**Kick-off: drill sharpening attachment for bench grinders**

Home workshops, schools and small repair shops own bench grinders and a box of blunt twist drills. Few people can grind a drill freehand. We want a hand-operated jig that holds a drill against the wheel and grinds both lips alike. It will be a cheap tool, sold at 20,000 a year.

What it must do:

- Take twist drills of 4 to 16 mm diameter and 75 to 135 mm length.
- Set the usual point angles of 82°, 98°, 118°, 136° and 176° repeatably, without measuring tools.
- Give a 10 mm drill at 118°, standing out about 5 mm, a lip clearance of 8° to 12°.
- Leave the two lips level within 0.1 mm.
- Let the user advance the drill by 0.05 mm at a time, over at least 10 mm.
- Resist 40 N of grinding push at the drill's point without lifting or slipping, and stay where it is left when the hand comes off.

Where it lives:

- It is fixed beside the wheel by one bolt, which the user supplies: M10 or 3/8 inch, with a 20 mm washer. Some will tighten it with a spanner, to 25 N m.
- It must shift at least 15 mm toward the wheel on that bolt.
- Its footprint on the bench is at most 100 × 50 mm.
- It weighs no more than 0.75 kg.
- It works in dry grinding dust. The user must be able to take up wear with a screwdriver and no new parts.

We are a small metal hardware maker. Tooling has to pay for itself at this volume. The assembly bench has hand tools and small presses, and cannot shim, match or hand-fit individual units.

---

**What the drill asks for**

A drill point is two cones ground one after the other, each falling away behind its lip. I need a set angle between drill and wheel, a swing that sweeps the flank, and a stop and a rest that put the second lip where the first one was.

I could set the point angle by turning the whole fixture on its bench bolt. Every change would then lose the distance to the wheel. I tilt the drill in a vertical plane instead and let the head swing about a nearly upright pin. The pin leans 6° toward the wheel and the drill lies 3 mm to one side of it, so the flank recedes as the head swings.

The worst push is at the 82° point, where the trough slopes at 49° and the drill stands out about 30 mm. The tip of a 16 mm drill is then 87 mm above the tilting joint and 139 mm above the top of the post. Those levers size the two joints.

**A pivot without play**

A plain bore is the obvious bearing. With 0.05 mm of clearance over 35 mm of pin, though, the trough's nose, 145 mm above the pin's lower end, moves 0.05 × 145 / 35 = 0.2 mm. That is twice the lip tolerance, before any wear.

So the 9.5 mm pin lies in a 90° V in the post, its tip on a step, and a 1 mm spring steel plate presses it home. The plate is a leaf of about 800 N/mm on screws 29 mm apart. Sprung 0.55 mm, it gives roughly 450 N. It acts 18.4 mm above the pin's lower bearing point, so the pin lifts at 450 × 18.4 / 145 = 57 N on the nose, or 47 N at the tip of a 16 mm drill standing out 30 mm. Greased, the drag is about 0.1 × (450 + 2 × 318) × 4.75 = 516 N mm, or 0.5 N m, which holds the head still. The screws stand a third of a turn short of home; that reserve takes up wear.

**Five angles that repeat**

A smooth arc and a scale would leave the angle to the eye. I put five notches in a quadrant and a ridge on the trough's lug. An M6 bolt is the hinge, and a wing nut closes the joint. One turn back frees the 0.7 mm ridge. The tip load makes 40 × 87 = 3.5 N m, or 170 N at the ridge's 20.5 mm radius. Its 5.5 × 1.8 mm root sees 17 MPa. The 45° flanks turn that into a similar lifting force, while the nut at 2 N m clamps with about 1,670 N.

**Holding a fluted drill**

A V centres any diameter without collets. A screw straight down on the drill would drop into a flute, so a pressed steel jaw 34 mm long lies along the drill and bridges it. The jaw hinges in the plane of the far wall, 31.1 mm from the V's bottom. A 16 mm drill opens it 2 × atan(8 / 23.1) = 38°, and the 50° available reaches 19 mm. I therefore design for 3 to 19 mm, so the brief's sizes stay clear of the ends. A knurled M6 screw in an arch pushes on the jaw's hood; 0.35 N m gives about 290 N. A torsion spring lifts the jaw again.

The rest for the lip is a hardened strip that slides 10 mm up a fence on the nose until its tip stands in the lower flute. Its edge sits 1.5 mm to one side of the V's centre, against the flute's twist.

**Stop and fine feed**

The tail stop rides on an 8 mm square bar, which keeps it upright without a key. Its locking screw gives 2 × 0.15 × 290 = 87 N of grip against the 40 N push. The slide travels 69 mm.

If the feed screw itself turned, its end would rub on the shank and could roll the drill off the rest. So a captive wheel is the nut, and the M6 × 1 screw only slides, with a milled flat running in a D-shaped hole. A tenth of a turn is 0.1 mm, so 0.05 mm is 18° of wheel. The grinding push seats the wheel on the rear ear, and a wave washer takes up its end play. A second, identical wheel locks the screw. The stop is a square plate standing on a corner, so it can follow the V into the trough behind a short drill.

**Making it at 20,000 a year**

Iron castings would need their Vs machined. Zinc die castings give the V, notches, scale and pocket straight from the tool, so base, swivel bracket, trough, slide and wheels are all zinc. They need draft, even walls and cores. A solid base of this outline would weigh roughly 0.45 kg, so it is hollow from below with 1.5 mm walls. The slot's side walls are 3.2 mm, because they carry the bench bolt straight down. The knurled pin and the bar are cast into their brackets, which saves boring and pressing. Drilling and tapping follow, and the slide's square passage is broached.

The jaw, lip rest, stop plate and tension plate are stamped. The pin and the special screws are cold headed, with rolled threads on the screws. The bar is sawn from bright stock and the jaw spring is coiled from wire. Bought in are the M6 bolt, washer and wing nut, M5 screws with a locking patch, M3 screws, grooved jaw pins and the wave washer.

**Order of assembly**

Spring, jaw and its two pins go on the trough, then the clamp screw and lip rest. The stop plate is riveted to the feed screw. Feed wheel and washer drop between the slide's ears, the screw is wound in from the front, and the lock wheel follows. The greased pin goes into the base. The tension screws are run home and backed off a third of a turn, which needs no fitting. The head is bolted to the quadrant, and the slide goes on the bar last.

**Against the brief**

- Drills of 4 to 16 mm: met, as the jaw takes 3 to 19 mm.
- Length 75 to 135 mm: met. The stop reaches from 41 to 150 mm behind the nose. At the steepest setting the feed screw meets the bench sooner, leaving about 135 mm plus the overhang. A long 16 mm drill of 178 mm has no tail stop.
- Five point angles: the settings repeat, but the ground angle is only near the mark. With the flute on the rest I estimate 120° to 121° at the 118° setting, and more on the smallest drills. To be tested. The notches must then be shifted by half the error in point angle that drills ground with the corrected pin and rest show, since each sets half the point.
- Lip clearance of 8° to 12°: missed. I estimate 15° with the flute on the rest. Setting the lip upright by eye gives about 12°, but leaves the heel some 0.2 mm high, to be taken off by hand. The pin's offset and lean and the place of the rest's edge must be worked out again together, until lip and heel both come right with the flute on the rest. Drills ground at all five settings must prove it, since a smaller offset also takes some of the 4° left at 176°.
- Lips level within 0.1 mm: to be tested.
- Feed: met except for the shortest drills at 82°, 1 mm a turn over 40 mm. A 75 mm drill standing out 30 mm at the 82° setting has only about 4 mm of it left. The stop must reach 10 − 4 = 6 mm further forward, or more if the drill has to stand out further, on a feed screw longer by as much. Jaw and hinge must be cut back as much at the rear to let the plate pass, which costs some length of grip, so the shorter jaw must be tried on the flutes of a 16 mm drill.
- 40 N at the point: met by calculation only at the plate's nominal 450 N, which gives 47 N with a 16 mm drill standing out 30 mm. With 0.09 mm less spring nothing is left over 40 N, so the tolerances of the plate's bend, the pin's seat and the screws' setting must be worked out before release. Wear of 0.04 mm on the V's flanks lowers the 47 N to about 42 N until the tension screws are turned in. The plate's force and the clamp arch are to be tested.
- Stays where left: met, with about 0.5 N m of drag. Even 0.6 kg hung 100 mm out from the leaning pin turns it with only 0.06 N m.
- Bench bolt: met for strength. 25 N m on the 3/8 inch bolt is about 13.1 kN on 87 mm² of rim, 151 MPa against a yield of about 230 MPa. Zinc creeps under a standing load, though, and how much tension the bolt keeps isn't shown; it must be measured on a tightened base.
- Shift on the bolt: met with a hexagon nut, about 21 mm before the washer touches the pin's step, against 15 mm. A wing nut cannot turn that close to the post.
- Footprint: met, 79 × 43 mm within 100 × 50 mm.
- Mass: met, estimated at about 0.6 kg against 0.75 kg.
- Dry grinding dust: to be tested.
- Wear taken up with a screwdriver: met. The plate can follow the pin by 0.25 mm, or 0.25 / √2 = 0.18 mm of wear on the flanks.
- Assembly without hand-fitting: met.
- Cheap, with tooling that pays back: not costed. Dies and pieces must be priced before any tool is ordered.

Some weak spots remain. Clearance changes with the setting, from roughly 30° at 82°, with a 10 mm drill standing out 30 mm, down to about 4° at 176°. The brief gives a range only for 118°, so the brief has still to say what the other settings need. The two sharpest angles need long overhangs, and the flute's twist over that length turns the lip, so the user needs an overhang chart. The lip rest needs a screwdriver and the head swung away from the wheel. The slide's locking knob is only 11 mm across. The drill's tip stands about 135 to 190 mm above the bench, so a low grinder must be packed up.

The model that follows still has the present pin, rest, notches, jaw, hinge and feed screw. The clearance, the feed and the tolerances on the plate's force hold up its release; the quadrant's die waits for the notches as well.

design.py (build123d, millimetres) builds the pieces and their assembly, and ends with product, the parts list, where each made piece names the folder of its shop programs. Its other words: bodies: what moves as one, the first standing still; joins: how the copies of a body hold; joints: a tree, each at 0 in the pose drawn; after: joints that move first; holds_by: the pair that keeps a setting, or hand, or load; flexible: thin and springy; stops: copies that meet at the end of a range; couples: gears, screws, belts and cables; followers: pushed along until they touch; springs: their two ends; order: each copy with the way it comes from, and how far; show: about six seconds of the product at work; stands: false if it is held, hung or bolted down; mounted: what a wall, door or bench holds; set: formed after fitting; comes_out: pulls right out; yearly: how many are made in a year; spec: the ratings, loads, sizes and flows of such a product; turn: leaves its place by turning. Part 1 of 2:

FILE: design.py
from math import asin, atan2, cos, degrees, hypot, radians, sin, sqrt, tan

from build123d import *


DRAFT = 1
WALL = 1.5  # of the cored castings

# Pivot and angle joint
LEAN, PIVOT_X, POST_H, BOLT_Z = 6, 6.8, 51, 103
SETTINGS = (41, 49, 59, 68, 88)  # half point angles
SLOPE, TILT = 90 - SETTINGS[0], SETTINGS[-1] - SETTINGS[0]
OFFSET = 3  # the drill lies beside the swing axis; with the overhang, which is longer at steep settings, this sets the lip's clearance
PIN_D, PIN_BELOW, COLLAR_D, COLLAR_T, SOCKET_Z = 9.5, 37, 11.8, 1.4, 3.6
PIN_STUB = 23  # knurled and cast in

# Base
BASE_FRONT, BASE_BACK, FOOT_H, BASE_R, BASE_DRAFT, BASE_EDGE = -51, 22.5, 10, 4, 1.5, 1.2
BASE_W = 43
PANEL_W, PANEL_STEP, PANEL_BOW = 26, 1.5, 4.2
RIBS, RIB_R, RIB_PITCH, RIB_H = 5, 1.2, 4, 44
SLOT_X, SLOT_L, SLOT_W, RIM_W, RIM_H = -24, 35, 10.5, 2.5, 1  # takes an M10 or 3/8 in bench bolt with its washer
SLOT_WALL = 3.2  # the slot's side walls carry the bolt's washer straight down to the bench
STEP_X, STEP_W, STEP_EDGE = -5, 14, 0.8
ROOF, ROOF_X = 5, -4.55  # the post's face falls away from the pin on both sides
PLATE_W, PLATE_H, PLATE_T, PLATE_TOP, PLATE_R, PLATE_HOLE = 39, 25.5, 1, -1.2, 12, 5.5
TENSION_Y, TENSION_Z, PLATE_CORNER = 14.5, -17, 1.5
PLATE_SPRUNG = 0.55  # the plate is made flatter than it sits, by so much at each screw
PLATE_X = -PIN_D / 2 - PLATE_R * (1 / cos(radians(ROOF)) - 1)  # it lies on the pin, 0.25 clear of the post
PAD_H, PAD_T = 5, 8.2  # behind the tension screws
WEB_FROM, WEB_TO, WEB_T, WEB_Y = -14, 5.5, 2.2, (4.6, 19.5)  # webs tie the foot to the pin's groove and to the screw pads

# Swivel bracket, about the angle bolt
QUAD_R, QUAD_FROM, QUAD_TO, QUAD_EDGE, QUAD_BACK, QUAD_BACK_L = 37.5, 205, 270.5, 8, 17, 42
QUAD_T = 4.5
SOCKET_R, SOCKET_L, SOCKET_RIBS, SOCKET_RIB_R, SOCKET_RIB_L = 6.9, 28.5, 8, 1.4, 20.5
HEX_AF, HEX_DEPTH, BOLT_HOLE, BOLT_RELIEF, BOLT_L = 10.2, 2.7, 6.2, 6.8, 16  # for an ISO 4017 M6 head and its fillet
POINTER_AT, POINTER_R, POINTER_W = 221, 28, 6
NOTCH_R, NOTCH_L, NOTCH_W, NOTCH_DEEP = 20.5, 6.5, 1.9, 0.8
TICK_R, TICK_L, PIP_R, PIP_L, PIP_W, PIP_H = 32, 6, 26, 6.5, 3.2, 2.5

# Trough: x along the drill, z up from the angle bolt
BAR, BAR_Z, BAR_FROM, BAR_END_D, BAR_CHAMFER = 8, 19.7, -134, 6.6, 30
BAR_TO, KEY_X, KEY_D = 10, 2, 4  # cast in and keyed by a cross hole
BOSS_R, REAR, NOSE = 8.5, -18.2, 51.8  # the nose ends 1 mm early, so that the far facet leaves no feather edge
VEE_Z, VEE_T, NEAR_TOP, FAR_TOP, LOW_TOP, RIM_R = 27.7, 2.5, 38.7, 40, 33.8, 0.7
MOUTH_L, MOUTH_FALL = 8, 4  # the V's mouth falls away and leads the stop plate in
LUG_Y, LUG_T, LUG_FRONT, LUG_LOW = OFFSET + QUAD_T / 2, 3.5, 16, -16.4
PROW_X, NEAR_FACET, FAR_FACET, NEAR_CUT = 15.1, 54, 38, 15
PROW_Y = -1.5  # the lip rest's edge stands beside the V's centre, against the flute's twist
FENCE_H, FENCE_TOP, FENCE_RAMP = 0.7, 48, 4  # a fence along the prow guides the lip rest
CLAMP_X, ARCH_UNDER, ARCH_TOP, ARCH_END, ARCH_Y = 32, 69.3, 73, 7.3, 17.6
NOSE_WALL, POCKET_Z, REST_BOSS_L, REST_BOSS_W = 8, (13.2, 25.4), 12, 6
ROOT_T, THROAT_R = 3.6, 15  # the far wall thickens toward the arch, which carries the clamp's force
CLAMP_BOSS_D, CLAMP_BOSS_TOP = 10, 75.5
HINGE_Y, HINGE_R, HINGE_L, SPIGOT_L = 22, 4.2, 37, 2.4
HINGE_Z = VEE_Z + HINGE_Y
SPIGOT_D, ARCH_RIBS, ARCH_RIB_PITCH, CORE_RISE = 5.4, 5, 4.5, 5

# Jaw and its spring
JAW_T, JAW_SPAN, JAW_L, JAW_R, JAW_GAP = 1.2, 37.8, 34, 1.8, 0.3
HOOD_Z, HOOD_Y, EYE_R = 47.7, -9, 4.7
HOOD_R, KNEE_R, EYE_D = 7, 4, 3.4
JAW_PIN, JAW_PIN_L, JAW_PIN_IN = 3, 8, 6  # each pin bottoms in its hole, which leaves the arm free
HOOD_END, TOE_L, ARM_FROM, ARM_TO, JAW_OPEN = 4.5, 12, 4.2, 11, 50
WIRE, COIL_R, COIL_PITCH, FIXED_LEG = 0.6, 3.2, 0.62, 12
JAW_LEG, KINK_AT, KINK, KINK_R = 21, 4.5, 13, 2

# Lip rest: heights above the angle bolt
REST_T, REST_W, REST_TOP, REST_TIP = 0.8, 11, 58.8, 1.2
REST_FOOT, REST_TAB, REST_R, TAB_TAPER = 21.4, 3.2, 1.2, 2
REST_SCREWS = (36.5, 46)
REST_SLOT, REST_TRAVEL = 3.2, 10  # the slot ends clear of the tab's bend

# Slide and feed: x from the slide's rear face, z up from the bar's axis
SLIDE_X, SLIDE_L, SLIDE_W, SLIDE_LOW, SLIDE_TOP = -85.2, 26.4, 26, -7.7, 15
LEDGE_END, LEDGE_W, LEDGE_LOW, LEDGE_TOP, BAR_PLAY = 46.5, 23, 6.2, 18.2, 0.2
LEDGE_LEAD = 0.8  # leads the stop plate back into the V
FEED_Z, EAR_R, REAR_EAR, FRONT_EAR, EAR_HOLE = 20.5, 7, 6.2, 4.4, 6.2
WHEEL_D, WHEEL_W, WHEEL_HUB, HUB_D, TEETH, TOOTH = 23.4, 7.6, 1, 13, 56, 0.45
WASHER_GAP, WAVE_T, WAVE_SQUEEZE = 1.3, 0.25, 0.3  # a spring washer drags on the feed wheel
PILOT_D, PILOT_L, PILOT_HOLE = 8, 0.8, 8.4  # the hub's pilot centres the washer and meets the ear before it is flat
FEED_L, NECK_D, NECK_L, STOP_X, FEED_OUT = 84, 6.8, 12.5, 44, 30
STOP_SIDE, STOP_T, STOP_R = 17, 1.5, 1.2
RIVET_D, RIVET_HEAD = 4, 5.8
FLAT_AT, FLAT_L, FLAT_PLAY = 2.2, 58, 0.1  # a flat on the far side of the screw runs in the rear ear and keeps it from turning
GAP_END = REAR_EAR + WHEEL_W + WHEEL_HUB + WASHER_GAP

# Thumb screws
M6, M6_BLANK, RUN_OUT = 6, 5.35, 1.8
KNOB_D, KNOB_H, CLAMP_L, CLAMP_PLAIN = 11, 4.5, 36.5, 6
KNURLS, KNURL = 20, 0.25
LOCK_L, LOCK_PLAIN = 19, 4

UP = (Align.CENTER, Align.CENTER, Align.MIN)
ALONG_X, ALONG_Y = Rot(0, 90, 0), Rot(-90, 0, 0)
BACK_X, BACK_Y = Rot(0, -90, 0), Rot(90, 0, 0)
PIVOT = Location((PIVOT_X, 0, POST_H), (0, LEAN, 0))
QUADRANT = Pos(0, 0, BOLT_Z)
TROUGH = Location((0, -OFFSET, BOLT_Z), (0, -SLOPE, 0))
SLIDE = TROUGH * Pos(SLIDE_X, 0, BAR_Z)
SOCKET = QUADRANT.inverse() * PIVOT * Pos(0, 0, SOCKET_Z)
PROW = Rot(0, SLOPE, 0) * Pos(PROW_X, PROW_Y, 0)
FACET = PROW * Rot(0, 0, FAR_FACET) * Plane.YZ.location
HINGE = Pos(CLAMP_X, HINGE_Y, HINGE_Z)
JAW = Pos(CLAMP_X, 0, VEE_Z) * Rot(-45, 0, 180) * Pos(0, 0, JAW_GAP)
PLATE = PIVOT * Pos(PLATE_X, 0, TENSION_Z) * BACK_X
FLANKS = [Rot(-side * ROOF, 0, 0) * Pos(0, side * TENSION_Y, 0) for side in (-1, 1)]
REST_SEATS = [FACET * Pos(REST_TIP + REST_W / 2, z) for z in REST_SCREWS]

# The trough's outlines: inside the arch, the arch from the side, and the lug
THROAT = [(-ARCH_END - 1, ARCH_UNDER + 0.4), (ARCH_Y, ARCH_UNDER - 1, THROAT_R), (ARCH_Y, VEE_Z + ARCH_Y), (0, VEE_Z, 0.5)]
ARCH_SIDE = [(16.4, HINGE_Z + 3), (16.1, 61.8, 2.5), (9.2, 67.8, 5), (ARCH_END, ARCH_TOP - 2, 3), (ARCH_END, ARCH_TOP + 7)]
LUG = [(REAR + 0.4, LUG_LOW + 3), (-13, LUG_LOW, 3), (-3, LUG_LOW + 0.9, 3), (6.6, -10.2, 8),
       (LUG_FRONT, BAR_Z - BOSS_R + 0.3), (LUG_FRONT - 2, BAR_Z - 1, 2), (REAR + 0.4, BAR_Z - 1)]

# The jaw's web runs up the near wall to a knee, rises, and curls back under the clamp screw
KNEE = JAW_GAP - HOOD_Y * sqrt(2)
RISE = HOOD_Z - VEE_Z - (KNEE + JAW_GAP) / sqrt(2)
EYE = HINGE_Y * sqrt(2) - JAW_GAP
ARM = [(ARM_FROM, JAW_R + JAW_T), (ARM_TO, JAW_R + JAW_T), (ARM_TO, 6, 4), (EYE_R - 1, EYE + EYE_R, 4.3), (-EYE_R - 1.6, EYE + EYE_R, 4.3), (ARM_FROM, 11, 5)]

# One leg of the spring passes under the hood's edge, the other stands on the far wall
HOOD_EDGE = (HINGE_Y - HOOD_END, HINGE_Z - HOOD_Z + JAW_T)
JAW_LEG_DIP = degrees(atan2(HOOD_EDGE[1], HOOD_EDGE[0]) + asin((COIL_R + WIRE / 2) / hypot(*HOOD_EDGE)))
FIXED_LEG_DIP = degrees(asin((HINGE_Z - FAR_TOP) / hypot(FIXED_LEG, COIL_R)) - atan2(COIL_R, FIXED_LEG))
COIL_TURN = 900 + JAW_LEG_DIP - FIXED_LEG_DIP
SPRING = HINGE * Pos(WIRE / 2 + 0.2 - HINGE_L / 2, 0, 0) * Plane.YZ.location * Rot(0, 0, 90 + JAW_LEG_DIP)

REST = [(REST_TIP, REST_FOOT + REST_R + REST_T), (REST_TIP + REST_W, REST_FOOT + REST_R + REST_T), (REST_TIP + REST_W, REST_TOP - 13, 1),
        (2, REST_TOP, 0.6), (0, REST_TOP, 0.6), (0, REST_TOP - 4, 0.6), (REST_TIP, REST_TOP - 5.5, 0.6)]
SLOT_ENDS = (REST_SCREWS[0] - REST_TRAVEL + 0.1, REST_SCREWS[1] - 0.1)


def hole(mouth, d, depth, **more):
    """A drilled hole that runs down the z axis of its mouth."""
    return dict(at=tuple(mouth.position), along=tuple(-Plane(mouth).z_dir), d=d, depth=depth, **more)


BASE_HOLES = [hole(PLATE * flank * Pos(0, 0, PLATE_X - ROOF_X), 4.2, 12, tap=5, tap_depth=10) for flank in FLANKS]
TROUGH_HOLES = [
    hole(Pos(CLAMP_X, 0, CLAMP_BOSS_TOP), 5, 11, tap=6, tap_depth=9),
    *[hole(HINGE * way * Pos(0, 0, HINGE_L / 2), JAW_PIN, JAW_PIN_IN - 0.1) for way in (ALONG_X, BACK_X)],
    *[hole(seat, 2.5, 6.8, tap=3, tap_depth=6) for seat in REST_SEATS],
]
SLIDE_HOLES = [
    hole(Pos(GAP_END + FRONT_EAR, 0, FEED_Z) * ALONG_X, EAR_HOLE, FRONT_EAR + 1),
    hole(BACK_X, BAR, SLIDE_L + 1),
    hole(Pos(SLIDE_L / 2, SLIDE_W / 2, 0) * ALONG_Y, 5, 14, tap=6, tap_depth=12),
]
WHEEL_HOLES = [hole(Pos(0, 0, WHEEL_W + WHEEL_HUB + PILOT_L), 5, 16, tap=6, tap_depth=12)]
BAR_HOLES = [hole(Pos(KEY_X, 0, BAR / 2), KEY_D, 11)]


def polar(r, angle):
    return r * cos(radians(angle)), r * sin(radians(angle))


def outline(*corners):
    """A face from corners (x, y) or (x, y, radius), listed anticlockwise."""
    with BuildSketch() as sketch:
        Polygon(*[c[:2] for c in corners], align=None)
        for x, y, radius in (c for c in corners if len(c) == 3):
            fillet(sketch.vertices().sort_by_distance((x, y, 0))[0], radius)
    return sketch.sketch


def both_sides(*corners):
    """The corners of a symmetric outline from those of its right half."""
    return [*corners, *[(-c[0], *c[1:]) for c in reversed(corners) if c[0]]]


def turned(*corners):
    """A solid about z from corners (r, z) or (r, z, radius)."""
    with BuildPart() as part:
        with BuildSketch(Plane.XZ):
            add(outline(*corners))
        revolve(axis=Axis.Z)
    return part.part


def drilled(holes):
    """What the drills and taps take out. Threads stand at their major diameter."""
    cuts = []
    for h in holes:
        r, tap, deep = h["d"] / 2, h.get("tap", h["d"]) / 2, h.get("tap_depth")
        step = [(tap, deep), (r, deep)] if deep else []
        cuts.append(Plane(h["at"], z_dir=h["along"]) * turned((0, -0.5), (tap, -0.5), *step, (r, h["depth"]), (0, h["depth"] + 0.6 * r)))
    return cuts


def base_body(inset=0):
    """Foot and post, or the room inside them when inset by a wall."""
    half, front, back, radius = BASE_W / 2 - inset, BASE_FRONT + inset, BASE_BACK - inset, BASE_R - inset
    panel, fall = PANEL_W / 2 - inset / 2, BASE_W * tan(radians(ROOF))
    with BuildPart() as body:
        with BuildSketch():
            add(outline((front, -half, radius), (back, -half, radius), (back, half, radius), (front, half, radius)))
            with BuildLine():
                bow = ThreePointArc((back + PANEL_STEP, -panel), (back + PANEL_BOW, 0), (back + PANEL_STEP, panel))
                Polyline(bow @ 1, (back, panel + PANEL_STEP), (back, -panel - PANEL_STEP), bow @ 0)
            make_face()
        extrude(amount=POST_H + 3, taper=BASE_DRAFT)
        split(bisect_by=Plane(PIVOT).offset(-inset), keep=Keep.BOTTOM)
        with BuildSketch(Plane(PIVOT * Pos(ROOF_X + inset, 0, 0)), mode=Mode.PRIVATE) as face:
            Polygon((0, 0), (fall, BASE_W), (-90, BASE_W), (-90, -BASE_W), (fall, -BASE_W), align=None)
        air = extrude(face.sketch, POST_H, both=True, mode=Mode.PRIVATE)
        add(split(air, Plane.XY.offset(FOOT_H - inset), mode=Mode.PRIVATE), mode=Mode.SUBTRACT)
    return body.part


def pin_groove(grow=0):
    """The 90 degree V in which the pivot pin lies, down to the step that carries it."""
    apex, side = (PIN_D / 2 + grow) * sqrt(2), PIN_D / 2 + grow
    with BuildPart() as vee:
        with BuildSketch(Plane(PIVOT).offset(-PIN_BELOW - grow)):
            add(outline((apex, 0, 1.5 + grow), (apex - side, side), (-PIN_D, side + 3), (-PIN_D, -side - 3), (apex - side, -side)))
        extrude(amount=POST_H)
    return vee.part


def base_room():
    """The hollow under the base."""
    with BuildPart() as room:
        add(base_body(WALL))
        add(pin_groove(WALL), mode=Mode.SUBTRACT)
        with BuildSketch(Plane(PIVOT * Pos(ROOF_X, 0, TENSION_Z - PAD_H))):
            with Locations((0, -TENSION_Y), (0, TENSION_Y)):
                Rectangle(PAD_T, BASE_W / 2, align=(Align.MIN, Align.CENTER))
        extrude(amount=PLATE_H, mode=Mode.SUBTRACT)
        with BuildSketch():
            with Locations((SLOT_X, 0)):
                SlotOverall(SLOT_L + 2 * WALL, SLOT_W + 2 * SLOT_WALL)
        extrude(amount=FOOT_H, taper=-2 * DRAFT, mode=Mode.SUBTRACT)
        fillet(room.edges().filter_by(lambda e: e.center().Z > 0.1), 0.5)
        for y, top in zip(WEB_Y, (POST_H - PIN_BELOW, POST_H + TENSION_Z)):
            with BuildSketch():
                with Locations((WEB_FROM, -y), (WEB_FROM, y)):
                    RectangleRounded(WEB_TO - WEB_FROM, WEB_T, 0.6, align=(Align.MIN, Align.CENTER))
            extrude(amount=top, taper=-1.5 * DRAFT, mode=Mode.SUBTRACT)
    return room.part


def make_base(machined=True):
    with BuildPart() as base:
        add(base_body())
        edges = base.edges().filter_by(lambda e: e.center().Z > FOOT_H - 1 and (abs(e.center().Y) > 1 or e.center().X > BASE_BACK))
        fillet(edges.filter_by(lambda e: e.center().X < BASE_BACK - 2 * BASE_R or e.center().Z > RIB_H), BASE_EDGE)
        # Ribs down the back of the post
        for y in (RIB_PITCH * (i - RIBS // 2) for i in range(RIBS)):
            with Locations(Location((BASE_BACK + PANEL_BOW - (PANEL_BOW - PANEL_STEP) * (2 * y / PANEL_W) ** 2 - 0.2, y, -1), (0, -BASE_DRAFT, 0))):
                add(turned((0, 0), (RIB_R + 0.2, 0), (RIB_R - 0.2, RIB_H + 1, RIB_R - 0.3), (0, RIB_H + 1)))
        split(bisect_by=Plane.XY)
        # Step under the pin, and rim of the bench slot
        with BuildSketch(Plane.XY.offset(FOOT_H)):
            with Locations((STEP_X + PIN_D / 2, 0)):
                RectangleRounded(PIN_D, STEP_W, 2)
        step = extrude(amount=FOOT_H, taper=2 * DRAFT, mode=Mode.PRIVATE)
        add(split(step, Plane(PIVOT).offset(-PIN_BELOW), Keep.BOTTOM, mode=Mode.PRIVATE))
        fillet(base.faces(Select.LAST).filter_by(Plane(PIVOT)).edges().filter_by(lambda e: e.center().X < 1), STEP_EDGE)
        with BuildSketch(Plane.XY.offset(FOOT_H)):
            with Locations((SLOT_X, 0)):
                SlotOverall(SLOT_L + 2 * RIM_W, SLOT_W + 2 * SLOT_WALL + 1.5)
        extrude(amount=RIM_H, taper=20)
        with BuildSketch():
            with Locations((SLOT_X, 0)):
                SlotOverall(SLOT_L, SLOT_W)
        extrude(amount=FOOT_H + RIM_H, taper=-2 * DRAFT, mode=Mode.SUBTRACT)
        add([pin_groove(), base_room()], mode=Mode.SUBTRACT)
        if machined:
            add(drilled(BASE_HOLES), mode=Mode.SUBTRACT)
    return base.part


def make_tension_plate():
    """A leaf of 800 N/mm in temper C1500 that presses the pivot pin into its greased V with 450 N. The post stops it at 650 N, short of a set."""
    with BuildPart() as plate:
        with BuildSketch(Plane.YZ.offset(PLATE_TOP - TENSION_Z)):
            with BuildLine():
                FilletPolyline(polar(PLATE_W / 2, 180 + ROOF), (0, 0), polar(PLATE_W / 2, -ROOF), radius=PLATE_R)
                offset(amount=PLATE_T, side=Side.LEFT)
            make_face()
        extrude(amount=-PLATE_H)
        fillet([e for e in plate.edges() if e.length < 1.01 * PLATE_T and abs(e.center().Y) > TENSION_Y], PLATE_CORNER)
        with Locations(*FLANKS):
            Hole(PLATE_HOLE / 2)
    return plate.part


PIN = [(0, -PIN_BELOW), (2.5, -PIN_BELOW), (PIN_D / 2, 1.6 - PIN_BELOW), (PIN_D / 2, SOCKET_Z - COLLAR_T), (COLLAR_D / 2, SOCKET_Z - COLLAR_T),
       (COLLAR_D / 2, SOCKET_Z), (PIN_D / 2, SOCKET_Z), (PIN_D / 2, SOCKET_Z + PIN_STUB - 1), (PIN_D / 2 - 1, SOCKET_Z + PIN_STUB), (0, SOCKET_Z + PIN_STUB)]


def make_pivot_pin():
    return turned(*PIN)

def make_swivel_bracket():
    marks = [POINTER_AT + 90 - setting for setting in SETTINGS]
    far_face, wedge = Plane.XZ.offset(-QUAD_T / 2), (90 - SLOPE + QUAD_BACK) / 2
    with BuildPart() as swivel:
        # Quadrant: its top runs along the trough, its back down to the socket
        with BuildSketch(Plane.XZ):
            top = Vector(polar(QUAD_EDGE / sin(radians(wedge)), SLOPE + wedge))
            notch = polar(QUAD_EDGE / sin(radians(SLOPE + 180 - QUAD_FROM)), QUAD_FROM)
            foot = [(SOCKET * Pos(x, 0, z)).position for x, z in ((-SOCKET_R - 0.7, 0.4), (0, 0.4))]
            with BuildLine():
                rim = CenterArc((0, 0), QUAD_R, QUAD_FROM, QUAD_TO - QUAD_FROM)
                Polyline(rim @ 1, *[(p.X, p.Z) for p in foot], top + polar(QUAD_BACK_L, 270 + QUAD_BACK), top, notch, rim @ 0)
            make_face()
            for corner, radius in ((top, 9), (notch, 1.2), (rim @ 0, 8.5), (rim @ 1, 5)):
                fillet(vertices().sort_by_distance(corner)[0], radius)
        extrude(amount=QUAD_T / 2, both=True, taper=2 * DRAFT)
        fillet(swivel.faces().filter_by(Plane.XZ).edges(), 0.7)
        # Ribbed socket
        with Locations(SOCKET):
            add(turned((0, 0), (SOCKET_R, 0, 0.6), (SOCKET_R, SOCKET_L, SOCKET_R - 0.2), (0, SOCKET_L)))
            with PolarLocations(SOCKET_R - 0.9, SOCKET_RIBS):
                add(turned((0, 0.8), (SOCKET_RIB_R, 0.8, 1.3), (SOCKET_RIB_R, SOCKET_RIB_L, 1.3), (0, SOCKET_RIB_L)))
        # Bolt hole and the pocket that keeps the head from turning
        with BuildSketch(Plane.XZ.offset(QUAD_T / 2 - HEX_DEPTH)):
            RegularPolygon(HEX_AF / 2, 6, major_radius=False, rotation=30)
        extrude(amount=HEX_DEPTH, taper=-2 * DRAFT, mode=Mode.SUBTRACT)
        with Locations(Plane.XZ.offset(QUAD_T / 2 - HEX_DEPTH)):
            CounterSinkHole(BOLT_HOLE / 2, BOLT_RELIEF / 2, counter_sink_angle=90)
        # Far face: a notch and a tick for each setting, and a stop at each end of the pointer's travel; one runs into the socket
        for radius, length, width, depth in ((NOTCH_R, NOTCH_L, NOTCH_W, NOTCH_DEEP), (TICK_R, TICK_L, 1, 0.3)):
            with BuildSketch(far_face):
                with Locations(*[Rot(0, 0, mark) * Pos(radius, 0) for mark in marks]):
                    Rectangle(length, width)
            extrude(amount=depth, taper=45, mode=Mode.SUBTRACT)
        with BuildSketch(far_face):
            for mark, side, width in ((marks[0], 1, 2 * PIP_W), (marks[-1], -1, PIP_W)):
                with Locations(Rot(0, 0, mark) * Pos(PIP_R, side * (POINTER_W + width) / 2)):
                    RectangleRounded(PIP_L, width, 0.8)
        extrude(amount=-PIP_H)
        add(Pos(0, 0, -BOLT_Z) * PIVOT * make_pivot_pin(), mode=Mode.SUBTRACT)
    return swivel.part

def make_bar():
    with BuildPart() as bar:
        with BuildSketch(Plane.YZ.offset(BAR_FROM)):
            Rectangle(BAR, BAR)
        extrude(amount=BAR_TO - BAR_FROM)
        cone = turned((0, 0), (BAR_END_D / 2, 0), (BAR_END_D / 2 + 3, 3 * tan(radians(BAR_CHAMFER))), (BAR_END_D / 2 + 3, 200), (0, 200))
        add(Pos(BAR_FROM, 0, 0) * ALONG_X * cone, mode=Mode.INTERSECT)
        add(drilled(BAR_HOLES), mode=Mode.SUBTRACT)
    return bar.part


def nose_pocket():
    """The nose is cored from the far side, round the two bosses that take the lip rest's screws."""
    low, high = [((PROW_X - NOSE_WALL + z * sin(radians(SLOPE))) / cos(radians(SLOPE)), z) for z in POCKET_Z]
    with BuildPart() as pocket:
        with BuildSketch(Plane.XZ.offset(-LUG_Y - LUG_T)):
            add(outline((BAR_TO + WALL, low[1], 1.5), (*low, 1.5), high, (BAR_TO + WALL, high[1], 1.5)))
            with Locations(*[Rot(0, 0, -SLOPE) * Pos(PROW_X, z) for z in REST_SCREWS]):
                SlotOverall(2 * REST_BOSS_L, REST_BOSS_W, mode=Mode.SUBTRACT)
            fillet(vertices(Select.LAST), 0.7)
        extrude(amount=LUG_Y + LUG_T + BAR / 2, taper=2 * DRAFT)
    return pocket.part


def vee_mouth():
    """The lead-in at the rear of the V."""
    with BuildPart() as mouth:
        with BuildSketch(Plane(Location((REAR + MOUTH_L, 0, VEE_Z), (0, -MOUTH_FALL, 0)) * Plane.YZ.location)):
            add(outline(*both_sides((0, 0, 0.5), (8, 8))))
        extrude(amount=MOUTH_L + 1, both=True)
    return mouth.part


def make_trough(machined=True):
    keel, under, neck = BAR_Z - BOSS_R, VEE_Z - VEE_T * sqrt(2), BAR_Z + BOSS_R * sqrt(2)
    waist, lip, back = ((neck - under) / 2, (neck + under) / 2, 1.5), NEAR_TOP - under - 0.1, HINGE_Y + 0.3
    with BuildPart() as trough:
        # Section: boss round the bar, 90 degree V, and the arch that rises from its far wall
        with BuildSketch(Plane.YZ.offset(REAR - 1)):
            add(outline((0, keel), (BOSS_R - 1, keel + 0.3, 3), (BOSS_R - 1.2, neck - BOSS_R + 1.2, 5), waist, (back, VEE_Z - ROOT_T * sqrt(2) + back),
                        (back, HINGE_Z + HINGE_R + 0.3), (ARCH_Y + 1, ARCH_TOP - 0.7, 17), (0, ARCH_TOP), (-ARCH_END - 1, ARCH_TOP - 0.3), *THROAT, (VEE_Z - NEAR_TOP, NEAR_TOP),
                        (-lip, under + lip), (-waist[0], *waist[1:]), (-BOSS_R, neck - BOSS_R, 8), (-BOSS_R, keel + 0.15, 8.2)))
        extrude(amount=NOSE - REAR + 2)
        # Side view: low at the rear, the arch narrowing to the clamp screw
        with BuildSketch(Plane.XZ):
            add(outline((REAR, 0), (NOSE + 0.1, 0), (NOSE - 0.1, FAR_TOP - 3), (CLAMP_X + HINGE_L / 2, FAR_TOP - 1), (CLAMP_X + HINGE_L / 2, HINGE_Z - 1),
                        *[(CLAMP_X + c[0], *c[1:]) for c in ARCH_SIDE], *[(CLAMP_X - c[0], *c[1:]) for c in reversed(ARCH_SIDE[1:])],
                        (CLAMP_X - HINGE_L / 2 + SPIGOT_L, FAR_TOP), (5, FAR_TOP, 4), (0, LOW_TOP, 9), (REAR, LOW_TOP, 2.5)))
        extrude(amount=HINGE_Y + 5, both=True, taper=DRAFT, mode=Mode.INTERSECT)
        with BuildSketch(Plane.XY.offset(ARCH_UNDER - 3)):
            with Locations((CLAMP_X, 0)):
                Rectangle(30, 10, align=(Align.CENTER, Align.MAX))
                Circle(ARCH_END + 0.2, mode=Mode.SUBTRACT)
        extrude(amount=10, mode=Mode.SUBTRACT)
        # The nose is pointed and its near wall cut back, to clear the wheel
        split(bisect_by=Plane(FACET).offset(FENCE_H), keep=Keep.BOTTOM)
        near_facet = Plane(PROW * Rot(0, 0, -NEAR_FACET) * Plane.YZ.location)
        split(bisect_by=near_facet, keep=Keep.BOTTOM)
        with BuildSketch(Plane.XZ):
            Polygon((NOSE + 2, VEE_Z), (NOSE + 2, FAR_TOP + 1), (NOSE - NEAR_CUT, FAR_TOP + 1), align=None)
        extrude(amount=lip + 1, dir=(-0.03, -1, -0.03), mode=Mode.SUBTRACT)
        fillet(trough.faces().filter_by(near_facet).edges().filter_by(lambda e: e.center().Z < VEE_Z + 2 and e.center().Y < PROW_Y - 0.1), 0.8)
        # The near wall's rim is rounded; the radius runs on round the rear end and up the far wall to the arch
        wall = trough.faces().filter_by(Plane(Rot(-45, 0, 0))).sort_by(Axis.Y)[0]
        fillet(wall.edges().filter_by(lambda e: e.center().Z > LOW_TOP - 2.6), RIM_R)
        # Seat of the lip rest, which leaves the fence standing
        with BuildSketch(Plane(FACET * Pos(REST_TIP - 0.05, 0, 0) * Plane.YZ.location)):
            Rectangle(2 * REST_TOP, 1, align=Align.MIN)
        extrude(amount=2 * HINGE_Y, mode=Mode.SUBTRACT)
        with BuildSketch(Plane(FACET * Pos(REST_TIP, 0, 0) * Plane.YZ.location)):
            Polygon((FENCE_TOP, FENCE_H), (FENCE_TOP + FENCE_RAMP, 0), (2 * REST_TOP, 0), (2 * REST_TOP, FENCE_H + 1), (FENCE_TOP, FENCE_H + 1), align=None)
        extrude(amount=-2 * REST_TIP, mode=Mode.SUBTRACT)
        # Clamp boss, hinge boss with the spring's spigot, and ribs behind the arch
        with Locations((CLAMP_X, 0, ARCH_TOP - 1)):
            add(turned((0, 0), (CLAMP_BOSS_D / 2, 0), (CLAMP_BOSS_D / 2, CLAMP_BOSS_TOP - ARCH_TOP + 1, 0.5), (0, CLAMP_BOSS_TOP - ARCH_TOP + 1)))
        with Locations(HINGE * ALONG_X * Pos(0, 0, -HINGE_L / 2)):
            add(turned((0, 0), (SPIGOT_D / 2, 0), (SPIGOT_D / 2, SPIGOT_L - 0.05), (HINGE_R, SPIGOT_L - 0.05), (HINGE_R, HINGE_L), (0, HINGE_L)))
        for i in range(ARCH_RIBS):
            with BuildSketch(Plane.YZ.offset(CLAMP_X + ARCH_RIB_PITCH * (i - ARCH_RIBS // 2))):
                add(outline((back - 2, HINGE_Z), (back + 1.8, HINGE_Z), (back + 1.2, 60, 8), (back - 6, 66)))
            extrude(amount=0.9, both=True)
        # Lug with its pointer, and the ridge that drops into the notches
        with BuildSketch(Plane.XZ.offset(-LUG_Y)):
            add(outline(*LUG))
        extrude(amount=-LUG_T, taper=2 * DRAFT)
        with BuildSketch(Plane.XZ.offset(-LUG_Y)):
            with Locations(Rot(0, 0, POINTER_AT)):
                add(outline((10, -POINTER_W / 2), (POINTER_R - 2, -POINTER_W / 2), (POINTER_R, 0), (POINTER_R - 2, POINTER_W / 2), (10, POINTER_W / 2)))
        extrude(amount=-LUG_T, taper=2 * DRAFT)
        with BuildSketch(Plane.YZ.offset(REAR + 0.4)):
            Polygon((0, keel), (LUG_Y, keel - 0.2), (LUG_Y, keel + 1), (0, keel + 1), align=None)
        extrude(amount=LUG_FRONT - REAR - 0.3)
        with BuildSketch(Plane.XZ.offset(-LUG_Y)):
            with Locations(Rot(0, 0, POINTER_AT) * Pos(NOTCH_R, 0)):
                Rectangle(NOTCH_L - 1, NOTCH_W - 0.1)
        extrude(amount=NOTCH_DEEP - 0.1, taper=45)
        with BuildSketch(Plane.XZ.offset(-LUG_Y)):
            Circle(BOLT_HOLE / 2)
        extrude(amount=-LUG_T, taper=-2 * DRAFT, mode=Mode.SUBTRACT)
        add([nose_pocket(), vee_mouth(), Pos(0, 0, BAR_Z) * make_bar()], mode=Mode.SUBTRACT)
        if machined:
            add(drilled(TROUGH_HOLES), mode=Mode.SUBTRACT)
    return trough.part


def make_jaw():
    top = Vector(KNEE, 0) + polar(RISE, 45)
    with BuildPart() as jaw:
        # Toe, web and hood
        with BuildSketch(Plane.YZ):
            with BuildLine():
                FilletPolyline((0, TOE_L), (0, 0), (KNEE, 0), top, top + polar(HOOD_END - HOOD_Y, 135), radius=(JAW_R + JAW_T, KNEE_R, HOOD_R))
                offset(amount=JAW_T, side=Side.LEFT)
            make_face()
        extrude(amount=JAW_L / 2, both=True)
        fillet([e for e in jaw.edges() if abs(e.length - JAW_T) < 0.01 and e.center().Z > TOE_L - 0.1 and e.center().Y < KNEE - 2], 1)
        # An arm at each end
        with BuildSketch(Plane.XZ.offset(-ARM_FROM)):
            with BuildLine():
                x, z = JAW_SPAN / 2 + JAW_T, JAW_R + JAW_T + 0.5
                FilletPolyline((-x, z), (-x, 0), (x, 0), (x, z), radius=JAW_R + JAW_T)
                offset(amount=JAW_T, side=Side.LEFT)
            make_face()
        extrude(amount=ARM_FROM - ARM_TO)
        with BuildSketch(Plane.YZ.offset(JAW_SPAN / 2), Plane.YZ.offset(-JAW_SPAN / 2 - JAW_T)):
            add(outline(*ARM))
            with Locations((0, EYE)):
                Circle(EYE_D / 2, mode=Mode.SUBTRACT)
        extrude(amount=JAW_T)
    return jaw.part


def spring_path():
    with BuildLine() as wire:
        coil = Helix(COIL_PITCH, COIL_PITCH * COIL_TURN / 360, COIL_R, lefthand=True)
        kink, leg = coil @ 0 - (coil % 0) * KINK_AT, polar(FIXED_LEG, -90 - COIL_TURN)
        FilletPolyline(kink + (0, *polar(JAW_LEG - KINK_AT, KINK)), kink, coil @ 0, radius=KINK_R)
        Spline(coil @ 1, coil @ 1 + leg, tangents=(coil % 1, leg))
    return wire.wire()


def make_jaw_spring():
    path = spring_path()
    with BuildPart() as spring:
        with BuildSketch(Plane(path @ 0, z_dir=path % 0)):
            Circle(WIRE / 2)
        sweep(path=path)
    return spring.part


def make_jaw_pin():
    """ISO 8746 grooved pin 3 x 8, round head. The three raised grooves that grip the hole are left out."""
    with BuildPart() as pin:
        with BuildSketch(Plane.XZ):
            with BuildLine():
                Polyline((0, 1.9), (0, -JAW_PIN_L), (1.2, -JAW_PIN_L), (JAW_PIN / 2, 0.8 - JAW_PIN_L), (JAW_PIN / 2, 0), (2.6, 0))
                RadiusArc((2.6, 0), (0, 1.9), -2.8)
            make_face()
        revolve(axis=Axis.Z)
    return pin.part


def make_lip_rest():
    with BuildPart() as rest:
        with BuildSketch():
            add(outline(*REST))
            with Locations((REST_TIP + REST_W / 2, sum(SLOT_ENDS) / 2)):
                SlotCenterToCenter(SLOT_ENDS[1] - SLOT_ENDS[0], REST_SLOT, rotation=90, mode=Mode.SUBTRACT)
        extrude(amount=REST_T)
        # Finger tab, tapered so that toward the wheel it stands about level with the tip
        with BuildSketch(Plane.YZ.offset(REST_TIP)):
            with BuildLine():
                FilletPolyline((REST_FOOT, REST_TAB), (REST_FOOT, 0), (REST[0][1] + 0.5, 0), radius=REST_R + REST_T)
                offset(amount=REST_T, side=Side.LEFT)
            make_face()
        extrude(amount=REST_W)
        chamfer(rest.edges().filter_by(Axis.Y).group_by(Axis.Z)[-1], TAB_TAPER, REST_TAB - REST_R - REST_T - 0.1, reference=rest.faces().sort_by(Axis.Z)[-1])
    return rest.part


def slide_cores():
    """Tapered leads for the bar's passage and the slide screw, and the rear ear's D-hole with room for the lock wheel's pilot."""
    with BuildPart() as key:
        with BuildSketch(Plane.YZ.offset(REAR_EAR + 0.3)):
            with Locations((0, FEED_Z)):
                Circle(EAR_HOLE / 2)
            split(bisect_by=Plane.YZ.offset(FLAT_AT + FLAT_PLAY), keep=Keep.BOTTOM)
        extrude(amount=-REAR_EAR, taper=-2 * DRAFT)
        add(Pos(0, 0, FEED_Z) * ALONG_X * turned((0, -1), (PILOT_HOLE / 2 + 0.2, -1), (PILOT_HOLE / 2, PILOT_L + 0.3), (0, PILOT_L + 0.3)))
    passage = ALONG_X * turned((0, -1), (BAR / 2 - 0.15, -1), (BAR / 2 - 0.65, SLIDE_L), (0, SLIDE_L))
    lead = Pos(SLIDE_L / 2, 0, 0) * ALONG_Y * turned((0, BAR / 2 + 0.8), (2, BAR / 2 + 0.8), (2.3, SLIDE_W / 2 + 1), (0, SLIDE_W / 2 + 1))
    return [passage, lead, key.part]


def make_slide_bracket(machined=True):
    slope, vee, ear_end = tan(radians(DRAFT)), VEE_Z - BAR_Z, GAP_END + FRONT_EAR

    def slab(start, end, lean):
        """What lies between two cross faces, which close upward by the draft times lean."""
        low, high = lean * slope * FEED_Z, lean * slope * 20
        face = Plane.XZ * outline((start - low, 0), (end + low, 0), (end - high, FEED_Z + 20), (start + high, FEED_Z + 20))
        return extrude(face, SLIDE_W, both=True, mode=Mode.PRIVATE)

    with BuildPart() as ears:
        with BuildSketch(Plane.YZ.offset(-1)):
            add(outline(*both_sides((EAR_R + 4, SLIDE_TOP - 4), (EAR_R + 4, SLIDE_TOP - 1), (EAR_R + 0.3, SLIDE_TOP + 1, 3), (EAR_R, FEED_Z + EAR_R, EAR_R - 0.2))))
        extrude(amount=ear_end + 2)
        add(slab(0.15, ear_end, 1) - slab(REAR_EAR, GAP_END, -1), mode=Mode.INTERSECT)
        fillet(ears.edges().filter_by(lambda e: e.center().Z > SLIDE_TOP - 1 and e.bounding_box().size.X < 1), 0.8)
        split(bisect_by=Plane.XY.offset(SLIDE_TOP))
    with BuildPart() as ledge:
        with BuildSketch(Plane.YZ.offset(ear_end - 1)):
            add(outline(*both_sides((LEDGE_W / 2 - SLIDE_TOP + LEDGE_LOW, LEDGE_LOW, 1.5), (LEDGE_W / 2, SLIDE_TOP), (LEDGE_W / 2 - 0.15, LEDGE_TOP, 0.6))))
        extrude(amount=LEDGE_END)
        with BuildSketch(Plane.XY.offset(SLIDE_TOP)):
            Rectangle(2 * LEDGE_END, 2 * SLIDE_W)
        extrude(amount=SLIDE_TOP, both=True, taper=DRAFT, mode=Mode.INTERSECT)
    with BuildPart() as slide:
        with BuildSketch(Plane.XY.offset(SLIDE_TOP)):
            RectangleRounded(SLIDE_L, SLIDE_W, 1.8, align=(Align.MIN, Align.CENTER))
        extrude(amount=SLIDE_LOW - SLIDE_TOP, taper=DRAFT)
        fillet(slide.faces().sort_by(Axis.Z)[0].edges(), 1.2)
        add([ears.part, ledge.part])
        # The V in which the stop plate lies, its lead-in, and the gap for the feed wheel
        vee_cut = extrude(Plane.YZ * outline(*both_sides((0, vee, 0.5), (20, vee + 20))), LEDGE_END + 1, mode=Mode.PRIVATE)
        add(vee_cut & slab(ear_end, LEDGE_END + 2, -1), mode=Mode.SUBTRACT)
        chamfer(slide.edges(Select.LAST).filter_by(lambda e: e.center().X > LEDGE_END - 1 and e.center().Z < LEDGE_TOP - 2), LEDGE_LEAD)
        wheel_cut = extrude(Plane.YZ * Pos(0, FEED_Z) * outline(*both_sides((WHEEL_D / 2 + 0.6, -WHEEL_D / 2 - 0.6, WHEEL_D / 2), (WHEEL_D / 2 + 1, 15))), SLIDE_L, mode=Mode.PRIVATE)
        add(wheel_cut & slab(REAR_EAR, GAP_END, -1), mode=Mode.SUBTRACT)
        # Cored from below, under and on both sides of the bar, leaving a boss for the slide screw
        inner, outer = BAR / 2 + WALL, SLIDE_W / 2 - WALL - 0.4
        for side, start, end in ((-1, 2, SLIDE_L - 2), (1, 2, SLIDE_L / 2 - 4.5), (1, SLIDE_L / 2 + 4.5, SLIDE_L - 2)):
            for z, taper in ((SLIDE_LOW, 0), (SLIDE_TOP - WALL, 1.2)):
                with BuildSketch(Pos((start + end) / 2, side * (inner + outer) / 2, z)):
                    RectangleRounded(end - start - taper, outer - inner - taper, 1.5 - taper / 2)
            pocket = loft(ruled=True, mode=Mode.PRIVATE)
            add(split(pocket, Plane(Location((0, side * inner, vee - 0.5), (side * 35, 0, 0))), Keep.BOTTOM, mode=Mode.PRIVATE), mode=Mode.SUBTRACT)
        with BuildSketch(Pos(SLIDE_L / 2, 0, SLIDE_LOW)):
            RectangleRounded(SLIDE_L - 4, BAR - 1, 1.5)
        extrude(amount=1.8, taper=4 * DRAFT, mode=Mode.SUBTRACT)
        add(slide_cores(), mode=Mode.SUBTRACT)
        if machined:
            with BuildSketch(Plane.YZ):
                Rectangle(BAR + BAR_PLAY, BAR + BAR_PLAY)
            extrude(amount=SLIDE_L, mode=Mode.SUBTRACT)
            add(drilled(SLIDE_HOLES), mode=Mode.SUBTRACT)
    return slide.part

def make_wheel(machined=True):
    r, top = WHEEL_D / 2, WHEEL_W + WHEEL_HUB
    with BuildPart() as wheel:
        with BuildSketch(Plane.XY.offset(WHEEL_W / 2)):
            Polygon(*[polar(r - TOOTH * (i % 2), 180 * i / TEETH) for i in range(2 * TEETH)], align=None)
        extrude(amount=top - WHEEL_W / 2, both=True, taper=DRAFT / 2)
        # Chamfered rim, hub and pilot; the rear face is recessed
        rear = [(0, WHEEL_W - 1), (2, WHEEL_W - 1, 0.5), (2.3, 0), (5, 0), (5.3, WHEEL_W - WALL, 1), (r - 2.1, WHEEL_W - WALL, 1), (r - 1.8, 0.3)]
        rim = [(r - 0.9, 0.3), (r + 1, 2.2), (r + 1, WHEEL_W - 1.9), (r - 0.9, WHEEL_W)]
        add(turned(*rear, *rim, (HUB_D / 2 + 0.3, WHEEL_W), (HUB_D / 2, top), (0, top)), mode=Mode.INTERSECT)
        with BuildSketch(Plane.XY.offset(top)):
            Circle(PILOT_D / 2)
        extrude(amount=PILOT_L, taper=3 * DRAFT)
        if machined:
            add(drilled(WHEEL_HOLES), mode=Mode.SUBTRACT)
    return wheel.part


def shank(plain, length, d, thread=M6):
    """Half outline from the tip up: a rolled M6 thread, its run-out, and a plain neck up to z = 0."""
    cone = plain + (d - M6_BLANK) * 1.2
    run_out = [(thread / 2, -cone - RUN_OUT), (M6_BLANK / 2, -cone - RUN_OUT)] if thread == M6 else []
    return [(0, -length), (2.2, -length), (thread / 2, (thread / 2 - 2.2) - length), *run_out, (M6_BLANK / 2, -cone), (d / 2, -plain), (d / 2, 0)]


KNOB = [(KNOB_D / 2, 0, 0.8), (KNOB_D / 2, KNOB_H, 1.2), (0, KNOB_H)]


def knurled_screw(plain, length):
    with BuildPart() as screw:
        add(turned(*shank(plain, length, M6), *KNOB))
        # Diamond knurl
        for hand in (-1, 1):
            with PolarLocations(KNOB_D / 2 + 0.5 - KNURL, KNURLS):
                with Locations(Location((0, 0, KNOB_H / 2 - 0.2), (30 * hand, 0, 0))):
                    Box(0.7, 0.7, KNOB_H, rotation=(0, 0, 45), mode=Mode.SUBTRACT)
    return screw.part


def make_clamp_screw():
    return knurled_screw(CLAMP_PLAIN, CLAMP_L)


def make_slide_screw():
    """It locks the slide on the bar from the far side."""
    return knurled_screw(LOCK_PLAIN, LOCK_L)


def feed_flat():
    """What the cutter takes off the thread."""
    return Pos(0, FLAT_AT, FLAT_L - FEED_L) * Box(2 * M6, M6, FLAT_L + 1, align=(Align.CENTER, Align.MIN, Align.MAX), mode=Mode.PRIVATE)


def make_feed_screw():
    """Its spigot is knurled, and riveted flush into the stop plate's countersink with the flat toward a corner."""
    sunk = (RIVET_HEAD - RIVET_D) / 2
    with BuildPart() as screw:
        add(turned(*shank(NECK_L, FEED_L, NECK_D), (RIVET_D / 2, 0), (RIVET_D / 2, STOP_T - sunk), (RIVET_HEAD / 2, STOP_T), (0, STOP_T)))
        add(feed_flat(), mode=Mode.SUBTRACT)
    return screw.part


def make_stop_plate():
    with BuildPart() as stop:
        with BuildSketch():
            RectangleRounded(STOP_SIDE, STOP_SIDE, STOP_R)
        extrude(amount=STOP_T)
        with Locations((0, 0, STOP_T)):
            CounterSinkHole(RIVET_D / 2, RIVET_HEAD / 2, counter_sink_angle=90)
    return stop.part


def make_pan_screw(d, length, head_d, head_h):
    """ISO 7045, cross recess."""
    with BuildPart() as screw:
        add(turned((0, -length), (0.38 * d, -length), (d / 2, 0.12 * d - length), (d / 2, 0), (head_d / 2, 0), (head_d / 2, head_h, 0.55 * head_h), (0, head_h)))
        with BuildSketch(Plane.XY.offset(head_h)):
            Rectangle(d, 0.2 * d)
            Rectangle(0.2 * d, d)
        extrude(amount=-0.5 * d, mode=Mode.SUBTRACT)
    return screw.part

def make_angle_bolt():
    """ISO 4017 M6 x 16."""
    with BuildPart() as bolt:
        with BuildSketch():
            RegularPolygon(5, 6, major_radius=False)
        extrude(amount=4)
        add(turned((0, 0), (6, 0), (6, 3.35), (4.9, 4), (3.6, 4), (3.3, 3.7), (0, 3.7)), mode=Mode.INTERSECT)
        add(turned((0, -BOLT_L), (2.4, -BOLT_L), (3, 0.6 - BOLT_L), (3, 0), (0, 0)))
    return bolt.part


def make_wing_nut():
    """DIN 315 M6, on the far side."""
    with BuildPart() as nut:
        Cone(6, 4.8, 7.8, align=UP)
        with BuildSketch(Plane.XZ):
            add(outline(*both_sides((5, 2.8), (15.8, 9, 4), (14, 15.6, 3), (9.5, 15.6, 2), (4, 7.8))))
        extrude(amount=1.2, both=True)
        Hole(3)
    return nut.part


def make_washer():
    """ISO 7089 M6, under the wing nut."""
    return turned((3.2, 0), (6, 0), (6, 1.6), (3.2, 1.6))


def make_wave_washer():
    """A light curved spring washer on the feed wheel's pilot, bowed a little higher than its gap."""
    rise = WASHER_GAP + WAVE_SQUEEZE - WAVE_T
    with BuildPart() as washer:
        with BuildSketch(Plane.XZ):
            with BuildLine():
                ThreePointArc((-HUB_D / 2 - 0.2, rise), (0, 0), (HUB_D / 2 + 0.2, rise))
                offset(amount=WAVE_T, side=Side.LEFT)
            make_face()
        extrude(amount=HUB_D, both=True)
        add(turned((PILOT_HOLE / 2, -1), (HUB_D / 2, -1), (HUB_D / 2, 3), (PILOT_HOLE / 2, 3)), mode=Mode.INTERSECT)
    return washer.part


FEED = SLIDE * Pos(0, 0, FEED_Z) * ALONG_X
NUT_Y = LUG_Y + LUG_T - OFFSET
LOCK = SLIDE * Pos(SLIDE_L / 2, BAR / 2 + LOCK_L, 0) * ALONG_Y
CLAMP = TROUGH * Pos(CLAMP_X, 0, HOOD_Z + CLAMP_L)

if __name__ == "__main__":
    wheel, jaw_pin = make_wheel(), make_jaw_pin()
    tension_screw, rest_screw = make_pan_screw(5, 8, 9.5, 3.7), make_pan_screw(3, 6, 5.6, 2.4)
    assembly = Compound(children=[
        Location() * make_base(),  # Base-1
        PLATE * make_tension_plate(),  # Tension plate-1
        *[PLATE * flank * Pos(0, 0, PLATE_T) * tension_screw for flank in FLANKS],  # Tension screw
        PIVOT * make_pivot_pin(),  # Pivot pin-1
        QUADRANT * make_swivel_bracket(),  # Swivel bracket-1
        QUADRANT * Pos(0, HEX_DEPTH - QUAD_T / 2, 0) * BACK_Y * Rot(0, 0, 30) * make_angle_bolt(),  # Angle bolt-1
        QUADRANT * Pos(0, NUT_Y, 0) * ALONG_Y * make_washer(),  # Washer-1
        QUADRANT * Pos(0, NUT_Y + 1.6, 0) * ALONG_Y * Rot(0, 0, 90) * make_wing_nut(),  # Wing nut-1
        TROUGH * make_trough(),  # Trough-1
        TROUGH * Pos(0, 0, BAR_Z) * make_bar(),  # Bar-1
        TROUGH * FACET * make_lip_rest(),  # Lip rest-1
        *[TROUGH * seat * Pos(0, 0, REST_T) * rest_screw for seat in REST_SEATS],  # Lip rest screw
        TROUGH * JAW * make_jaw(),  # Jaw-1
        *[TROUGH * HINGE * way * Pos(0, 0, HINGE_L / 2 + JAW_PIN_L - JAW_PIN_IN) * jaw_pin for way in (ALONG_X, BACK_X)],  # Jaw pin
        TROUGH * SPRING * make_jaw_spring(),  # Jaw spring-1
        CLAMP * make_clamp_screw(),  # Clamp screw-1
        SLIDE * make_slide_bracket(),  # Slide bracket-1
        LOCK * make_slide_screw(),  # Slide screw-1
        FEED * Pos(0, 0, STOP_X) * make_feed_screw(),  # Feed screw-1
        FEED * Pos(0, 0, STOP_X) * Rot(0, 0, 45) * make_stop_plate(),  # Stop plate-1
        FEED * Pos(0, 0, REAR_EAR + 0.1) * wheel,  # Wheel-1
        FEED * Pos(0, 0, -WHEEL_W - WHEEL_HUB) * wheel,  # Wheel-2
        FEED * Pos(0, 0, GAP_END - WASHER_GAP + 0.1) * make_wave_washer(),  # Wave washer-1
    ])


def at(place):
    return list(place.position)


def way(place, sign=1):
    return list(Plane(place).z_dir * sign)


def tapped(holes, through):
    """The threads in tapped holes, each as long as its tap goes or as the metal is thick."""
    return [{"male": False, "d": h["tap"], "pitch": round(h["tap"] - h["d"], 2), "from": h["at"], "to": list(Vector(h["at"]) + Vector(h["along"]) * min(through, h["tap_depth"]))}
            for h in holes if "tap" in h]


def rolled(plain, length, d):
    return [{"male": True, "d": M6, "pitch": 1, "from": [0, 0, -length], "to": [0, 0, shank(plain, length, d)[3][1]]}]


BLUE, BLACK, HEADED = "#173673 paint", "blackened steel", "cold-heading steel C10C"
FORWARD, BACKWARD = way(FEED), way(FEED, -1)
SLIDE_FORWARD = REAR - SLIDE_X - LEDGE_END
FEED_STROKE = STOP_X - NECK_L - (NECK_D - EAR_HOLE) * 1.2 - GAP_END - FRONT_EAR
NUT_EASED, SCREW_EASED = 360, 180
REST_EASED = {"lower rest screw": SCREW_EASED, "upper rest screw": SCREW_EASED}

product = {
    "name": "Drill grinding attachment",
    "yearly": 20000,
    "pieces": {
        # The zinc of the castings is alloy ZP5 (ZnAl4Cu1)
        "Base": {"folder": "base", "material": "zinc", "finish": BLUE, "threads": tapped(BASE_HOLES, PAD_T - TENSION_Y * tan(radians(ROOF)))},
        "Swivel bracket": {"folder": "swivel_bracket", "material": "zinc", "finish": BLUE},
        "Trough": {"folder": "trough", "material": "zinc", "finish": BLUE, "threads": tapped(TROUGH_HOLES[:1], CLAMP_BOSS_TOP - ARCH_UNDER)},
        "Slide bracket": {"folder": "slide_bracket", "material": "zinc", "finish": BLUE, "threads": tapped(SLIDE_HOLES, (SLIDE_W - BAR - BAR_PLAY) / 2)},
        "Wheel": {"folder": "wheel", "material": "zinc", "finish": "nickel", "threads": tapped(WHEEL_HOLES, WHEEL_W + WHEEL_HUB + PILOT_L)},
        "Pivot pin": {"folder": "pivot_pin", "material": HEADED, "finish": "nickel"},
        "Tension plate": {"folder": "tension_plate", "material": "stainless spring steel 301", "finish": "stainless steel"},
        "Bar": {"folder": "bar", "material": "mild steel S235", "finish": BLACK},
        "Lip rest": {"folder": "lip_rest", "material": "steel C45", "finish": BLACK},
        "Jaw": {"folder": "jaw", "material": "steel C45", "finish": BLACK},
        "Jaw spring": {"folder": "jaw_spring", "material": "spring steel", "finish": BLACK, "flexible": True},
        "Clamp screw": {"folder": "clamp_screw", "material": HEADED, "finish": BLACK, "threads": rolled(CLAMP_PLAIN, CLAMP_L, M6)},
        "Slide screw": {"folder": "slide_screw", "material": HEADED, "finish": BLACK, "threads": rolled(LOCK_PLAIN, LOCK_L, M6)},
        "Feed screw": {"folder": "feed_screw", "material": HEADED, "finish": BLACK, "set": True, "threads": rolled(NECK_L, FEED_L, NECK_D)},
        "Stop plate": {"folder": "stop_plate", "material": "structural steel S355", "finish": BLACK},
        "Tension screw": {"bought": "ISO7045 M5x8 with nylon locking patch, DIN 267-28", "finish": "zinc steel"},
        "Lip rest screw": {"bought": "ISO7045 M3x6", "finish": BLACK},
        "Angle bolt": {"bought": "ISO4017 M6x16", "finish": BLACK},
        "Washer": {"bought": "ISO7089 M6", "finish": BLACK},
        "Wing nut": {"bought": "DIN315 M6", "finish": BLACK},
        "Wave washer": {"bought": "wave washer, single curve, 8.4 x 13 x 0.25, free height 1.6, 11 N", "material": "spring steel", "finish": BLACK, "grams": 0.2, "flexible": True},
        "Jaw pin": {"bought": "ISO 8746 round head grooved pin 3 x 8", "material": "steel", "finish": BLACK, "grams": 0.6},
    },
    # The washer lies loose once the wing nut is eased; the tension screws are turned with a driver to set the drag and take up wear
    "bodies": {
        "base": ["Base-1"],
        "swivel": ["Swivel bracket-1", "Pivot pin-1"],
        "bolt": ["Angle bolt-1"],
        "wing nut": ["Wing nut-1"],
        "trough": ["Trough-1", "Bar-1", "Washer-1", "Jaw pin-1", "Jaw pin-2", "Jaw spring-1"],
        "lower rest screw": ["Lip rest screw-1"],
        "upper rest screw": ["Lip rest screw-2"],
        "lip rest": ["Lip rest-1"],
        "jaw": ["Jaw-1"],
        "clamp screw": ["Clamp screw-1"],
        "slide": ["Slide bracket-1", "Wave washer-1"],
        "slide screw": ["Slide screw-1"],
        "feed wheel": ["Wheel-1"],
        "tail stop": ["Feed screw-1", "Stop plate-1"],
        "lock wheel": ["Wheel-2"],
    },
    "joins": [
        # Pin and bar stand in the dies and are cast in
        ["Swivel bracket-1", "Pivot pin-1", "overmould"],
        ["Trough-1", "Bar-1", "overmould"],
        ["Jaw pin-1", "Trough-1", "press"],  # driven in; the grooves, not the drawn size, give the interference
        ["Jaw pin-2", "Trough-1", "press"],
        ["Feed screw-1", "Stop plate-1", "stake"],
    ],
    "joints": [
        # It swings at every setting, with the wing nut tight, and has no stop; at the steepest the bar meets the bench near 100 degrees each way
        {"name": "swing", "type": "hinge", "on": "base", "moves": "swivel", "at": at(PIVOT), "axis": way(PIVOT),
         "after": {"wing nut": NUT_EASED, "angle.slide": NOTCH_DEEP, "angle.turn": SETTINGS[2] - SETTINGS[0]}, "holds_by": ["Tension plate-1", "Pivot pin-1"]},
        # With the wing nut eased, the bolt has end play and the trough's ridge lifts out of its notch
        {"name": "bolt", "type": "slide", "on": "swivel", "moves": "bolt", "at": at(QUADRANT), "axis": [0, 1, 0], "range": [-NUT_EASED / 360, 0], "after": {"wing nut": NUT_EASED}},
        {"name": "wing nut", "type": "screw", "on": "bolt", "moves": "wing nut", "at": at(QUADRANT), "axis": [0, 1, 0], "pitch": 1, "range": [0, 9 * 360], "comes_out": True},
        {"name": "angle", "type": "turn-slide", "on": "swivel", "moves": "trough", "at": at(QUADRANT), "axis": [0, 1, 0], "range": {"slide": [0, NUT_EASED / 360], "turn": [0, TILT]},
         "after": {"wing nut": NUT_EASED, "angle.slide": NOTCH_DEEP}, "holds_by": ["Trough-1", "Swivel bracket-1"]},
